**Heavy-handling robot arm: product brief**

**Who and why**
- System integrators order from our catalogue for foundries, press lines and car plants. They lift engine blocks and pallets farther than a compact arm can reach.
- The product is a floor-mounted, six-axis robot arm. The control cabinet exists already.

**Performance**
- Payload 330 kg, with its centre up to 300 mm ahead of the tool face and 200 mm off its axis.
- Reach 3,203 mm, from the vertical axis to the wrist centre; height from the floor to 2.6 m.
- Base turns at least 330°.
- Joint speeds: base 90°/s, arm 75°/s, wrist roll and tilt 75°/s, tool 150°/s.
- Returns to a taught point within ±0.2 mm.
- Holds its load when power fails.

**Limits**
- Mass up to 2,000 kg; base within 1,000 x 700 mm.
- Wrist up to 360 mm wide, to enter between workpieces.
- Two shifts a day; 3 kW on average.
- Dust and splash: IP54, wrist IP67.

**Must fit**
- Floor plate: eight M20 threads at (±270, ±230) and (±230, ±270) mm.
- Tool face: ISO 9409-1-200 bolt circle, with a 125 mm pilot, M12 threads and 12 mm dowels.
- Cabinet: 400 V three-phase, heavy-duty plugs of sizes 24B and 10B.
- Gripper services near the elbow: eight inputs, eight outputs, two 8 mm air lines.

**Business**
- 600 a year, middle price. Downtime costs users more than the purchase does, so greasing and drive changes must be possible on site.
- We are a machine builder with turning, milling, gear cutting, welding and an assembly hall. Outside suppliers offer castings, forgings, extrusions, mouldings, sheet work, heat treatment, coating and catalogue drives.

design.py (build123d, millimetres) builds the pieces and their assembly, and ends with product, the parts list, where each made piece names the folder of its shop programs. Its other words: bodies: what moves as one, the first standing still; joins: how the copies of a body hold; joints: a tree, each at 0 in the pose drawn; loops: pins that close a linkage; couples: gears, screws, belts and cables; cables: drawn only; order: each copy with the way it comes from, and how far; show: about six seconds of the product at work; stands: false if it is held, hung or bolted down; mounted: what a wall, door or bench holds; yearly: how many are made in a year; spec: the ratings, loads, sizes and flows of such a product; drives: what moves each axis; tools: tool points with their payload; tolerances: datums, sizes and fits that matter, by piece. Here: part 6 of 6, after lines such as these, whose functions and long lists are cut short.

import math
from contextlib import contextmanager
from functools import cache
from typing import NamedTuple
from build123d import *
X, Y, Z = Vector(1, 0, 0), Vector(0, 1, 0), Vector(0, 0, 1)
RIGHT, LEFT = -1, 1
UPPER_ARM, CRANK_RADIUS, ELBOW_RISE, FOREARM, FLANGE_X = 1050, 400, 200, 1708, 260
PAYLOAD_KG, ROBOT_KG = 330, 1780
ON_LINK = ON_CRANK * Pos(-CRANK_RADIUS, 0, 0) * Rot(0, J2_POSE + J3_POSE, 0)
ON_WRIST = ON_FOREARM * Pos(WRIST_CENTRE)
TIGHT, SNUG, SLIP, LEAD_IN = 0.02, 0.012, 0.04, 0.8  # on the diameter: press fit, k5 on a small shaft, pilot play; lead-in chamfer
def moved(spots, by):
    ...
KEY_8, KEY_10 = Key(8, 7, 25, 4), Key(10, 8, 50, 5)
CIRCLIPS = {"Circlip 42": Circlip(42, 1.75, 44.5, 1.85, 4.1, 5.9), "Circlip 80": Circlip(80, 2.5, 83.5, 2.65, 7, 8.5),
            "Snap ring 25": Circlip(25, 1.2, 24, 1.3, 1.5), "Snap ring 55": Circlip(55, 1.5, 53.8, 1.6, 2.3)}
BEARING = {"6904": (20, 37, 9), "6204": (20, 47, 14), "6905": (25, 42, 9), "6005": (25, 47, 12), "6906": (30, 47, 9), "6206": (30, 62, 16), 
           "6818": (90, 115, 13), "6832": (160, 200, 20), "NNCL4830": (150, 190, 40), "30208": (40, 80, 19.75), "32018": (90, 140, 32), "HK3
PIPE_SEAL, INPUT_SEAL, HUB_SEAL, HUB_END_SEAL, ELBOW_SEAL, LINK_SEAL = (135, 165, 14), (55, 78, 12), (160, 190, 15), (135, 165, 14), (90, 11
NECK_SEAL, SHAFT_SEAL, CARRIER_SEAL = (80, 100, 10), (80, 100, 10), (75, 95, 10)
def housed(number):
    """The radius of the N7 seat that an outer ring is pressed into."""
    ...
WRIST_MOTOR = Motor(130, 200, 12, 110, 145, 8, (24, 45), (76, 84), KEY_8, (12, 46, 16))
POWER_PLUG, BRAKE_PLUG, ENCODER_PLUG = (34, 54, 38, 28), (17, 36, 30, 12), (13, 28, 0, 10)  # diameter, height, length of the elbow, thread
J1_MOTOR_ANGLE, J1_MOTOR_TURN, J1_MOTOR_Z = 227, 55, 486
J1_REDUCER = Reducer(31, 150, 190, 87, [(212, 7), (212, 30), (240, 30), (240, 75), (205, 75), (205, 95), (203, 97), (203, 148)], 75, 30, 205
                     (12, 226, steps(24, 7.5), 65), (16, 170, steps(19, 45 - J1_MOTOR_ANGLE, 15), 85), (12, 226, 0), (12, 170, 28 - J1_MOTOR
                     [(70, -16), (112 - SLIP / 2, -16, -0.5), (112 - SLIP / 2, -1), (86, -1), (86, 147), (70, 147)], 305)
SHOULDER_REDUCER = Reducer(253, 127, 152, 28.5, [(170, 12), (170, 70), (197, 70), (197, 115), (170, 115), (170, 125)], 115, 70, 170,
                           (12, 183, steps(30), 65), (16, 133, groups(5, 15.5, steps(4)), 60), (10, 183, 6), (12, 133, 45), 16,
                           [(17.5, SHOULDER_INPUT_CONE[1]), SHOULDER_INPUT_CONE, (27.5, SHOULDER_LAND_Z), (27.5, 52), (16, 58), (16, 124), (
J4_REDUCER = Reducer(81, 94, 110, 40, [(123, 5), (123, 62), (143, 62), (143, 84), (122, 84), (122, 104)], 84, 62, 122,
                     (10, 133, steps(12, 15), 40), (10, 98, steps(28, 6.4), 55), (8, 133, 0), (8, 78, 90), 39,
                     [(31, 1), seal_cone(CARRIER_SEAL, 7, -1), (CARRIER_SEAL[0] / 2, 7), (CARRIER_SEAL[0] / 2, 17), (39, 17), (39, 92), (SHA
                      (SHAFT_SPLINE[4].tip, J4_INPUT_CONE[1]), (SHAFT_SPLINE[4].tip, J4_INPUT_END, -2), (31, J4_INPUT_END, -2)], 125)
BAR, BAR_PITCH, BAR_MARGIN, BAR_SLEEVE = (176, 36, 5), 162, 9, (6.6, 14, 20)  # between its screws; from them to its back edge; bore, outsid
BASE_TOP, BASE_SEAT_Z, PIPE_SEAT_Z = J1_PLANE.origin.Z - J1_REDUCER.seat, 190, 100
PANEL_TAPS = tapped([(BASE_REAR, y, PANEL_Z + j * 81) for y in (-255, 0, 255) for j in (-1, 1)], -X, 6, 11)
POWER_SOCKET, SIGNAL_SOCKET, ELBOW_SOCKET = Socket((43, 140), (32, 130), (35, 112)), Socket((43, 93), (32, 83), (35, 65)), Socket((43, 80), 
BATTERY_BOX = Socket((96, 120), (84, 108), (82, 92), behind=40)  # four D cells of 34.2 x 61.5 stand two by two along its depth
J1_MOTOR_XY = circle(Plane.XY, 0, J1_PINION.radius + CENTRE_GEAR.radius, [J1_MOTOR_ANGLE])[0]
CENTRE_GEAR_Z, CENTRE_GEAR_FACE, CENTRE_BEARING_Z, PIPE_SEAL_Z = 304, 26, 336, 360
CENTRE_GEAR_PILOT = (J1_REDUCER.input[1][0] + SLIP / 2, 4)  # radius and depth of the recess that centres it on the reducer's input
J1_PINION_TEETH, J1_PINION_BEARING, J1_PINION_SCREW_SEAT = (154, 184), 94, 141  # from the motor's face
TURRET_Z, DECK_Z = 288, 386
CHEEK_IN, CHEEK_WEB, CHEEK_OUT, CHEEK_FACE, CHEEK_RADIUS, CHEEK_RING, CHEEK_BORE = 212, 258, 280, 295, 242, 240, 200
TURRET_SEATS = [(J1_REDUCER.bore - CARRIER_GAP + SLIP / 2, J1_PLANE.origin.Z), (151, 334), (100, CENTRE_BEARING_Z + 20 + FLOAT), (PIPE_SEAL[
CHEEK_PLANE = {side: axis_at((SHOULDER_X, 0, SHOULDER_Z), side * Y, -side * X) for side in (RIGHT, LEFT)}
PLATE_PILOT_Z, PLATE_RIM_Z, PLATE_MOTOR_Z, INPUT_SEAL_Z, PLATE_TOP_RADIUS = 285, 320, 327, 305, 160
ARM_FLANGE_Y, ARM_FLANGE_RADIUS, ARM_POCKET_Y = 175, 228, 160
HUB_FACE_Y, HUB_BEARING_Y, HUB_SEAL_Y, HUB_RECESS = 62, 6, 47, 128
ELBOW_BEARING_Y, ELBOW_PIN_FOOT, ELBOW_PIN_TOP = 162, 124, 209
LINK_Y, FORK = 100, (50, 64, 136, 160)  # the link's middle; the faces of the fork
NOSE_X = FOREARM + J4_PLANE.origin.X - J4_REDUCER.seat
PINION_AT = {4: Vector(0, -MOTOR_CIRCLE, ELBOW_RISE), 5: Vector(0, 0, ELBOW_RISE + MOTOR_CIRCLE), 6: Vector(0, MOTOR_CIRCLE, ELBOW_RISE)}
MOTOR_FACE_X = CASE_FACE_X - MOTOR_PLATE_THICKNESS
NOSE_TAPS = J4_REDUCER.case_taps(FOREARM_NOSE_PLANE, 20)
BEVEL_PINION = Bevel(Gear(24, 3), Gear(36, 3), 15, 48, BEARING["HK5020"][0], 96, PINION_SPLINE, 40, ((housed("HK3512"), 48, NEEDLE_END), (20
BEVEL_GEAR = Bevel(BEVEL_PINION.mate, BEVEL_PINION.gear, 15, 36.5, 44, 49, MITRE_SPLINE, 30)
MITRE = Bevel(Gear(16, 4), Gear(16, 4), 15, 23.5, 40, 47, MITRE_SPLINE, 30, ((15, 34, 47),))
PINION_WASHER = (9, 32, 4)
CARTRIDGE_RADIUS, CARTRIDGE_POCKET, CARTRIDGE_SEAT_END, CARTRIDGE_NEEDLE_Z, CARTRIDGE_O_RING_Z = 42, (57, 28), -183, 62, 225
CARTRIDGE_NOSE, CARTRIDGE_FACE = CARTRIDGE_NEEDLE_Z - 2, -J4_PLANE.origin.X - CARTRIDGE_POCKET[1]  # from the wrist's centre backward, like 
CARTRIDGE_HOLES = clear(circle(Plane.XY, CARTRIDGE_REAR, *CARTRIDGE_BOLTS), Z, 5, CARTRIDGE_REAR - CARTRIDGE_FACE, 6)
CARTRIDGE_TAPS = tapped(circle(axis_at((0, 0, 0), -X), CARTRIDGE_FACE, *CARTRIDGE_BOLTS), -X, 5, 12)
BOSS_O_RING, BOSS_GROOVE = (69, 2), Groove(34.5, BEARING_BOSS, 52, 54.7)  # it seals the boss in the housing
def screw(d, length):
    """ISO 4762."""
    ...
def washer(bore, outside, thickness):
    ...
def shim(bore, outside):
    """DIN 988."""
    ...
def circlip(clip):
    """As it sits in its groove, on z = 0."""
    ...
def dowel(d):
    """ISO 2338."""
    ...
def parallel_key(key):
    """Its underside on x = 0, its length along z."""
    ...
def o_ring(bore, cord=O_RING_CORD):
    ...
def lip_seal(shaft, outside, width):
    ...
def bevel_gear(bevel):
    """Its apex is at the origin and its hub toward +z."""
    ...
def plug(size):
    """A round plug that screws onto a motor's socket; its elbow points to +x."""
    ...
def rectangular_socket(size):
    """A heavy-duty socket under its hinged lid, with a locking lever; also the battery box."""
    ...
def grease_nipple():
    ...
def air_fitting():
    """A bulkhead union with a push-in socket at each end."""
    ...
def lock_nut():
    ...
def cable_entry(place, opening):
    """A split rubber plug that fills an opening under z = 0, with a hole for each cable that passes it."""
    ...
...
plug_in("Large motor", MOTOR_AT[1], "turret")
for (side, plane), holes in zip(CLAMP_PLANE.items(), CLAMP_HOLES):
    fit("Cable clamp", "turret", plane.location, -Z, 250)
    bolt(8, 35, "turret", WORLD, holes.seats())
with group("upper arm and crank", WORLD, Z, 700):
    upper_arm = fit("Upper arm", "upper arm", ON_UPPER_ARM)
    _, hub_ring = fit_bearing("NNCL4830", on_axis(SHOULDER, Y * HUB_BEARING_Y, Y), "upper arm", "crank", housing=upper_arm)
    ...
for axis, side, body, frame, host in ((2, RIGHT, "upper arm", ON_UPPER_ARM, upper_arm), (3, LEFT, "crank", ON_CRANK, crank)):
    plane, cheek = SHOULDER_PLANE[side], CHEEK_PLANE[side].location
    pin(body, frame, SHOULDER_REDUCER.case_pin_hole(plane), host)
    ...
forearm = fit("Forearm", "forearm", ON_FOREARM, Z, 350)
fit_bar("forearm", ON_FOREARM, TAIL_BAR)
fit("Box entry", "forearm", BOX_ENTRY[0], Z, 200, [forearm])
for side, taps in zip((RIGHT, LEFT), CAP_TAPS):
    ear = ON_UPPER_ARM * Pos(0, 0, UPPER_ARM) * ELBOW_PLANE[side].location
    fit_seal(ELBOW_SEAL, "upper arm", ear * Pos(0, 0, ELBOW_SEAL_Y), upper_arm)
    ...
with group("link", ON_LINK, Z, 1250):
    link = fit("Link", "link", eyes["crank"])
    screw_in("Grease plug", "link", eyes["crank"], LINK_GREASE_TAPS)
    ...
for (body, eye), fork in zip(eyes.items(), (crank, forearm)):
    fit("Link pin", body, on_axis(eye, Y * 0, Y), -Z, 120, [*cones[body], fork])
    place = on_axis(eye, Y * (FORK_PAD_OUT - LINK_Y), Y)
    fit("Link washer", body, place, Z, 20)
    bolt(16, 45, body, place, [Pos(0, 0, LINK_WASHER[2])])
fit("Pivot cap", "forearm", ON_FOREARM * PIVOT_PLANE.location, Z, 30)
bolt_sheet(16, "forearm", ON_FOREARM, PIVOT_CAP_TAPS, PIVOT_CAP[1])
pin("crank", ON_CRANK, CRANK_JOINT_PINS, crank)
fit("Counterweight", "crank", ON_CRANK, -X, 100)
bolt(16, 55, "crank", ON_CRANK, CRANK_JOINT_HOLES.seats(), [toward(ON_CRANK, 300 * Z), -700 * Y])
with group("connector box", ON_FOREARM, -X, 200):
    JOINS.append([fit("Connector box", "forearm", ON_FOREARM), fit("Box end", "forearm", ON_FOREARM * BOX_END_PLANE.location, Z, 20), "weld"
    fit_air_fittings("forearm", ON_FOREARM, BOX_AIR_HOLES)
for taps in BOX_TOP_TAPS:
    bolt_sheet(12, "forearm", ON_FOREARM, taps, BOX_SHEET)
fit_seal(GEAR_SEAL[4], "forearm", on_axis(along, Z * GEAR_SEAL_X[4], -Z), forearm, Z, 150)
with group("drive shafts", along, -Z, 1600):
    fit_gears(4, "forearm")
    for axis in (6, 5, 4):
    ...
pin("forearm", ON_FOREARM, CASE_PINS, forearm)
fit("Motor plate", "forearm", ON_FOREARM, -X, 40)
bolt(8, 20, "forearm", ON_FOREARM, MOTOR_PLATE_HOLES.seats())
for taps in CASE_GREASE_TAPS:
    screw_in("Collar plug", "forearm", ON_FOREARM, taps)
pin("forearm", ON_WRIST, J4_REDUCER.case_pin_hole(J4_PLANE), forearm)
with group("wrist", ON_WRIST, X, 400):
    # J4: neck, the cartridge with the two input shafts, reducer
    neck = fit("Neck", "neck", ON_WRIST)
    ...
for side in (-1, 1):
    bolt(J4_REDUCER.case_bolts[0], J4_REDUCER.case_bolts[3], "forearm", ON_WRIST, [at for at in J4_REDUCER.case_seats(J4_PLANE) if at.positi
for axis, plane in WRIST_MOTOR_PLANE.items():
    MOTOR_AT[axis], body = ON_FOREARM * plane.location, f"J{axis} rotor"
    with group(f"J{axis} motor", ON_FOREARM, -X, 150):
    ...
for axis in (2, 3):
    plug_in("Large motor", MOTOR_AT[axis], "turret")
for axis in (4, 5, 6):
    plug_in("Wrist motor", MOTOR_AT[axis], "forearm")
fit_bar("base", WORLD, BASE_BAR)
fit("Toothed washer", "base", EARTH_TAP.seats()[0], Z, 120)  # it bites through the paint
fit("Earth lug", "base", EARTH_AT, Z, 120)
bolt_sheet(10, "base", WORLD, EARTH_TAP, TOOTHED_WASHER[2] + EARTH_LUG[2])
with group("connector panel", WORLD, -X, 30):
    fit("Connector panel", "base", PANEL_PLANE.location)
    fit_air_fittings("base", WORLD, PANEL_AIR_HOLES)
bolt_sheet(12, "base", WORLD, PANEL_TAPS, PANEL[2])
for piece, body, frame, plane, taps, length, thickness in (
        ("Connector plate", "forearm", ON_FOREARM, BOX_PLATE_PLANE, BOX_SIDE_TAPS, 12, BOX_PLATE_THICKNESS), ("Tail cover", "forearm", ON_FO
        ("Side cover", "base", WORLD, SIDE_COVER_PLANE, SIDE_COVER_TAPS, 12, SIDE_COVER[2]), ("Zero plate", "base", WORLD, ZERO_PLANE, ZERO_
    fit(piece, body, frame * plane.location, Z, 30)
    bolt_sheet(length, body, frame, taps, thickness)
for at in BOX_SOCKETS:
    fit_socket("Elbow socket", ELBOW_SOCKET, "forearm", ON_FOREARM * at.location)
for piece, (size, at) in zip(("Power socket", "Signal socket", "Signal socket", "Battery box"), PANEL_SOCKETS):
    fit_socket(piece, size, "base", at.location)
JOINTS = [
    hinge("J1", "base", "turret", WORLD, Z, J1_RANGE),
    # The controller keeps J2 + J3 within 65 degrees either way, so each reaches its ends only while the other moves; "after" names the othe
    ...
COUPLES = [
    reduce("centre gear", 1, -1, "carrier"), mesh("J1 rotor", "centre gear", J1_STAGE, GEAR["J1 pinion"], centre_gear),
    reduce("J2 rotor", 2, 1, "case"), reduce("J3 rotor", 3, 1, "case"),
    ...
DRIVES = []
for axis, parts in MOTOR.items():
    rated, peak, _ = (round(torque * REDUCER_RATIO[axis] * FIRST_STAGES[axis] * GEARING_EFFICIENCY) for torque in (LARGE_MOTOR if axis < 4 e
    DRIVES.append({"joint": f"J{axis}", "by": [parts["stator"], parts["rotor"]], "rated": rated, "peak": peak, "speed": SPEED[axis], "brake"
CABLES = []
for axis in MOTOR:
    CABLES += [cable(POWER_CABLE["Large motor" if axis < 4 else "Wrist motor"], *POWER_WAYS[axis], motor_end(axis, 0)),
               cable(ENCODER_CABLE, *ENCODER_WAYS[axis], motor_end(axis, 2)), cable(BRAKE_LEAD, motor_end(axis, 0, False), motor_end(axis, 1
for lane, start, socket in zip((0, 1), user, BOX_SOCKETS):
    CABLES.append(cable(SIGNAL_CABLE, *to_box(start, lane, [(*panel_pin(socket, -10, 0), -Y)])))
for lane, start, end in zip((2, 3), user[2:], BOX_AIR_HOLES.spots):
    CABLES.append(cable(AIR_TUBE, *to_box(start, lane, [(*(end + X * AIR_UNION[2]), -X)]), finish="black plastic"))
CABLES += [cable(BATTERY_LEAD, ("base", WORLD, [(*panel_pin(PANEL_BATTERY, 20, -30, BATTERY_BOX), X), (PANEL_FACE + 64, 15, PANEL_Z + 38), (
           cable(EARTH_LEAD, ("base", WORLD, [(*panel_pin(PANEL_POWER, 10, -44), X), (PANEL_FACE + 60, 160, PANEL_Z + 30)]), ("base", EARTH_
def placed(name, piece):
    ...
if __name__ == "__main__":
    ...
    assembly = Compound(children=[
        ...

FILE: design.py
        *placed("Seal 55x78x12", lip_seal(55, 78, 12)),  # Seal 55x78x12
        *placed("Seal 60x75x8", lip_seal(60, 75, 8)),  # Seal 60x75x8
        *placed("Seal 75x95x10", lip_seal(75, 95, 10)),  # Seal 75x95x10
        *placed("Seal 80x100x10", lip_seal(80, 100, 10)),  # Seal 80x100x10
        *placed("Seal 90x110x12", lip_seal(90, 110, 12)),  # Seal 90x110x12
        *placed("Seal 135x165x14", lip_seal(135, 165, 14)),  # Seal 135x165x14
        *placed("Seal 160x190x15", lip_seal(160, 190, 15)),  # Seal 160x190x15
        *placed("O-ring 60", o_ring(60)),  # O-ring 60
        *placed("O-ring 69", o_ring(*BOSS_O_RING)),  # O-ring 69
        *placed("O-ring 79", o_ring(79)),  # O-ring 79
        *placed("O-ring 105", o_ring(105)),  # O-ring 105
        *placed("O-ring 109", o_ring(109)),  # O-ring 109
        *placed("O-ring 125", o_ring(125)),  # O-ring 125
        *placed("O-ring 130", o_ring(130)),  # O-ring 130
        *placed("O-ring 171", o_ring(171)),  # O-ring 171
        *placed("O-ring 199", o_ring(199)),  # O-ring 199
        *placed("O-ring 215", o_ring(215)),  # O-ring 215
        *placed("O-ring 230", o_ring(230)),  # O-ring 230
        *placed("O-ring 239", o_ring(239)),  # O-ring 239
        *placed("O-ring 305", o_ring(305)),  # O-ring 305
        *placed("O-ring 335", o_ring(335)),  # O-ring 335
        *placed("O-ring 405", o_ring(405)),  # O-ring 405
        *placed("Circlip 42", circlip(CIRCLIPS["Circlip 42"])),  # Circlip 42
        *placed("Circlip 80", circlip(CIRCLIPS["Circlip 80"])),  # Circlip 80
        *placed("Snap ring 25", circlip(CIRCLIPS["Snap ring 25"])),  # Snap ring 25
        *placed("Snap ring 55", circlip(CIRCLIPS["Snap ring 55"])),  # Snap ring 55
        *placed("Key 8x7x25", parallel_key(KEY_8)),  # Key 8x7x25
        *placed("Key 10x8x50", parallel_key(KEY_10)),  # Key 10x8x50
        *placed("Dowel 6x16", dowel(6)),  # Dowel 6x16
        *placed("Dowel 8x20", dowel(8)),  # Dowel 8x20
        *placed("Dowel 10x24", dowel(10)),  # Dowel 10x24
        *placed("Dowel 12x30", dowel(12)),  # Dowel 12x30
        *placed("Screw M4x8", screw(4, 8)),  # Screw M4x8
        *placed("Screw M5x10", screw(5, 10)),  # Screw M5x10
        *placed("Screw M5x30", screw(5, 30)),  # Screw M5x30
        *placed("Screw M6x10", screw(6, 10)),  # Screw M6x10
        *placed("Screw M6x12", screw(6, 12)),  # Screw M6x12
        *placed("Screw M6x14", screw(6, 14)),  # Screw M6x14
        *placed("Screw M6x16", screw(6, 16)),  # Screw M6x16
        *placed("Screw M6x25", screw(6, 25)),  # Screw M6x25
        *placed("Screw M6x35", screw(6, 35)),  # Screw M6x35
        *placed("Screw M8x12", screw(8, 12)),  # Screw M8x12
        *placed("Screw M8x20", screw(8, 20)),  # Screw M8x20
        *placed("Screw M8x25", screw(8, 25)),  # Screw M8x25
        *placed("Screw M8x30", screw(8, 30)),  # Screw M8x30
        *placed("Screw M8x35", screw(8, 35)),  # Screw M8x35
        *placed("Screw M8x45", screw(8, 45)),  # Screw M8x45
        *placed("Screw M8x55", screw(8, 55)),  # Screw M8x55
        *placed("Screw M8x65", screw(8, 65)),  # Screw M8x65
        *placed("Screw M8x70", screw(8, 70)),  # Screw M8x70
        *placed("Screw M8x80", screw(8, 80)),  # Screw M8x80
        *placed("Screw M10x40", screw(10, 40)),  # Screw M10x40
        *placed("Screw M10x55", screw(10, 55)),  # Screw M10x55
        *placed("Screw M12x30", screw(12, 30)),  # Screw M12x30
        *placed("Screw M12x35", screw(12, 35)),  # Screw M12x35
        *placed("Screw M12x55", screw(12, 55)),  # Screw M12x55
        *placed("Screw M12x65", screw(12, 65)),  # Screw M12x65

        *placed("Screw M16x40", screw(16, 40)),  # Screw M16x40
        *placed("Screw M16x45", screw(16, 45)),  # Screw M16x45
        *placed("Screw M16x55", screw(16, 55)),  # Screw M16x55
        *placed("Screw M16x60", screw(16, 60)),  # Screw M16x60
        *placed("Screw M16x85", screw(16, 85)),  # Screw M16x85
        *placed("Screw M16x90", screw(16, 90)),  # Screw M16x90
        *placed("Shim 30x42", shim(30, 42)),  # Shim 30x42
        *placed("Shim 40x50", shim(40, 50)),  # Shim 40x50
        *placed("Shim 90x110", shim(90, 110)),  # Shim 90x110
        *placed("Grease plug", grease_plug()),  # Grease plug
        *placed("Collar plug", collar_plug()),  # Collar plug
        *placed("Anchor washer", washer(*ANCHOR_WASHER)),  # Anchor washer
        *placed("Anchor screw", screw(20, ANCHOR_LENGTH)),  # Anchor screw
        *placed("Buffer", buffer()),  # Buffer
        *placed("Grease nipple", grease_nipple()),  # Grease nipple
        *placed("Bar sleeve", washer(*BAR_SLEEVE)),  # Bar sleeve
        *placed("Power plug", plug(POWER_PLUG)),  # Power plug
        *placed("Brake plug", plug(BRAKE_PLUG)),  # Brake plug
        *placed("Encoder plug", plug(ENCODER_PLUG)),  # Encoder plug
        *placed("Air fitting", air_fitting()),  # Air fitting
        *placed("Lock nut", lock_nut()),  # Lock nut
        *placed("Deck entry", cable_entry(*DECK_ENTRY)),  # Deck entry
        *placed("Box entry", cable_entry(*BOX_ENTRY)),  # Box entry
        *placed("Pinion washer", washer(*PINION_WASHER)),  # Pinion washer
        *placed("Bevel pinion", bevel_gear(BEVEL_PINION)),  # Bevel pinion
        *placed("Mitre gear", bevel_gear(MITRE)),  # Mitre gear
        *placed("Cover washer", washer(*COVER_WASHER)),  # Cover washer
        *placed("Bevel gear", bevel_gear(BEVEL_GEAR)),  # Bevel gear
        *placed("Toothed washer", washer(*TOOTHED_WASHER)),  # Toothed washer
        *placed("Earth lug", earth_lug()),  # Earth lug
        *placed("Signal socket", rectangular_socket(SIGNAL_SOCKET)),  # Signal socket
        *placed("Elbow socket", rectangular_socket(ELBOW_SOCKET)),  # Elbow socket
        *placed("Power socket", rectangular_socket(POWER_SOCKET)),  # Power socket
        *placed("Battery box", rectangular_socket(BATTERY_BOX)),  # Battery box
    ])


def toleranced(piece, d, points, **bands):
    """Round features of one size, each by a point on its axis."""
    features = TOLERANCES.setdefault(piece, {"general": "ISO 2768-mK", "features": []})["features"]
    features += [{"at": list(at), "d": d, **bands} for at in points]


def held_to(piece, size, d, *points, ra=1.6, **more):
    """Bores or pilots."""
    toleranced(piece, d, points, size=size, ra=ra, **more)


def held_in_place(piece, holes):
    """Screw holes that one program drills in one set-up."""
    toleranced(piece, holes.d, moved(holes.spots, holes.way * -(holes.bore[1] + 3)), position=SCREW_POSITION)


TOLERANCES, SCREW_POSITION, J1_GEAR_POSITION = {}, 0.2, 0.12  # the zones' diameters
held_to("Base", "H8", 2 * J1_REDUCER.spigot, Z * (BASE_TOP - 10))
held_to("Turret", "H8", 2 * TURRET_SEATS[0][0], Z * (TURRET_Z + 2))
held_to("Turret", "H8", 2 * CHEEK_BORE, *[plane.origin + plane.z_dir * PLATE_PILOT_Z for plane in CHEEK_PLANE.values()])
held_to("Turret", "H7", BEARING["6832"][1], Z * (CENTRE_BEARING_Z + 10), position=J1_GEAR_POSITION)
held_to("Turret", "H7", BEARING["6009"][1], J1_MOTOR_XY + Z * (J1_MOTOR_Z - J1_PINION_BEARING - 8), position=J1_GEAR_POSITION)
held_to("Motor plate", "H7", WRIST_MOTOR.pilot, *[at + X * (MOTOR_FACE_X + 4) for at in PINION_AT.values()], position=0.05)
held_to("Shoulder plate", "h7", 2 * CHEEK_BORE - SLIP, Z * (PLATE_PILOT_Z + 5))
held_to("Upper arm", "H8", 2 * SHOULDER_REDUCER.spigot, -Y * (ARM_FLANGE_Y - 5))
held_to("Upper arm", [-0.04, 0.006], 2 * housed("NNCL4830"), Y * (HUB_BEARING_Y + 10))  # N7
held_to("Upper arm", "H7", BEARING["32018"][1], *[Y * side * (ELBOW_BEARING_Y + 10) + Z * UPPER_ARM for side in (RIGHT, LEFT)])
held_to("Crank", "H8", 2 * SHOULDER_REDUCER.spigot, Y * (ARM_FLANGE_Y - 5))
held_to("Forearm", "H8", 2 * J4_REDUCER.spigot, X * (NOSE_X - 5) + Z * ELBOW_RISE)
held_to("Neck", "H8", 2 * CARTRIDGE_RADIUS, -X * CARTRIDGE_O_RING_Z)
held_to("Cartridge", "h7", 2 * CARTRIDGE_RADIUS - SLIP, Z * (CARTRIDGE_FACE - 10))
held_to("Tool flange", "H7", 125, Z * (FLANGE_X - 4))
held_to("Centre gear", "H7", 2 * CENTRE_GEAR_PILOT[0], Z * CENTRE_GEAR_PILOT[1] / 2)
held_to("Cable pipe", "h9", PIPE_SEAL[0], Z * (PIPE_SEAL_Z + 5), ra=0.4)
held_to("Seal ring", "h9", NECK_SEAL[0], Z * (MITRE.back + 8), ra=0.4)
held_in_place("Base", PANEL_TAPS)
held_in_place("Forearm", NOSE_TAPS)
held_in_place("Neck", CARTRIDGE_TAPS)
held_in_place("Cartridge", CARTRIDGE_HOLES)

product = {
    "name": "Heavy-payload long-reach robot arm, 330 kg, 3203 mm",
    "yearly": 600,
    "pieces": PIECES, "bodies": BODIES, "joins": JOINS, "order": STEPS[0],
    "joints": JOINTS, "couples": COUPLES, "drives": DRIVES,
    # Supply rails, all from the controller's cabinet, which is left out with its amplifiers, contactors and two-channel stop circuit:
    #   400 V 3~, 3 kW on average: six servo amplifiers, 28 A rated and 80 A for a second for J1 to J3, 10 A and 40 A for J4 to J6 -> the power socket's 40 A and 16 A contacts -> one power cable with earth to each motor.
    #   Earth: power socket -> earth lead -> its own screw in the base; turret and forearm have theirs through the motors bolted to them.
    #   90 V DC, 0.6 A a brake, from the brake outputs, dead on a stop -> its 10 A contacts -> a pair in each power cable -> brake lead -> brake plug.
    #   5 V, 0.3 A an encoder, with its serial line and the winding's thermostat -> six of the signal socket's 42 poles -> one encoder cable to each motor; 6 V from the fused battery box, by its lead to that socket, keeps the turn counts.
    #   24 V, 2 A: 8 inputs, 8 outputs and the user's lines -> second signal socket -> the two sockets at the elbow. Two air tubes, 5 bar, run beside them.
    "cables": CABLES,
    "loops": [{"between": ["link", "forearm"], "at": point(ON_LINK, 0, LINK_Y, UPPER_ARM), "axis": [0, 1, 0]}],
    "tools": [{"on": flange, "at": point(ON_WRIST, FLANGE_X, 0, 0), "payload_kg": PAYLOAD_KG}],
    "show": [
        {"move": {"J1": -50, "J2": 45, "J3": -35, "J5": -75}, "seconds": 1.5},
        {"move": {"J2": 60, "J3": -48, "J5": -62, "J6": 90}, "seconds": 0.7},
        {"move": {"J1": 0, "J2": 15, "J3": -15, "J4": 60, "J5": -30}, "seconds": 1.2},
        {"move": {"J1": 70, "J2": 50, "J3": -30, "J4": 0, "J5": -80, "J6": -90}, "seconds": 1.4},
        {"move": {"J1": 0, "J2": 0, "J3": 0, "J5": 0, "J6": 0}, "seconds": 1.4}],
    "tolerances": TOLERANCES,
    "stands": False, "mounted": [base, *anchors],
    "spec": {"grams": 1000 * ROBOT_KG, "watts": 3000, "ip": 54}}  # the body's IP number; the wrist's is 67
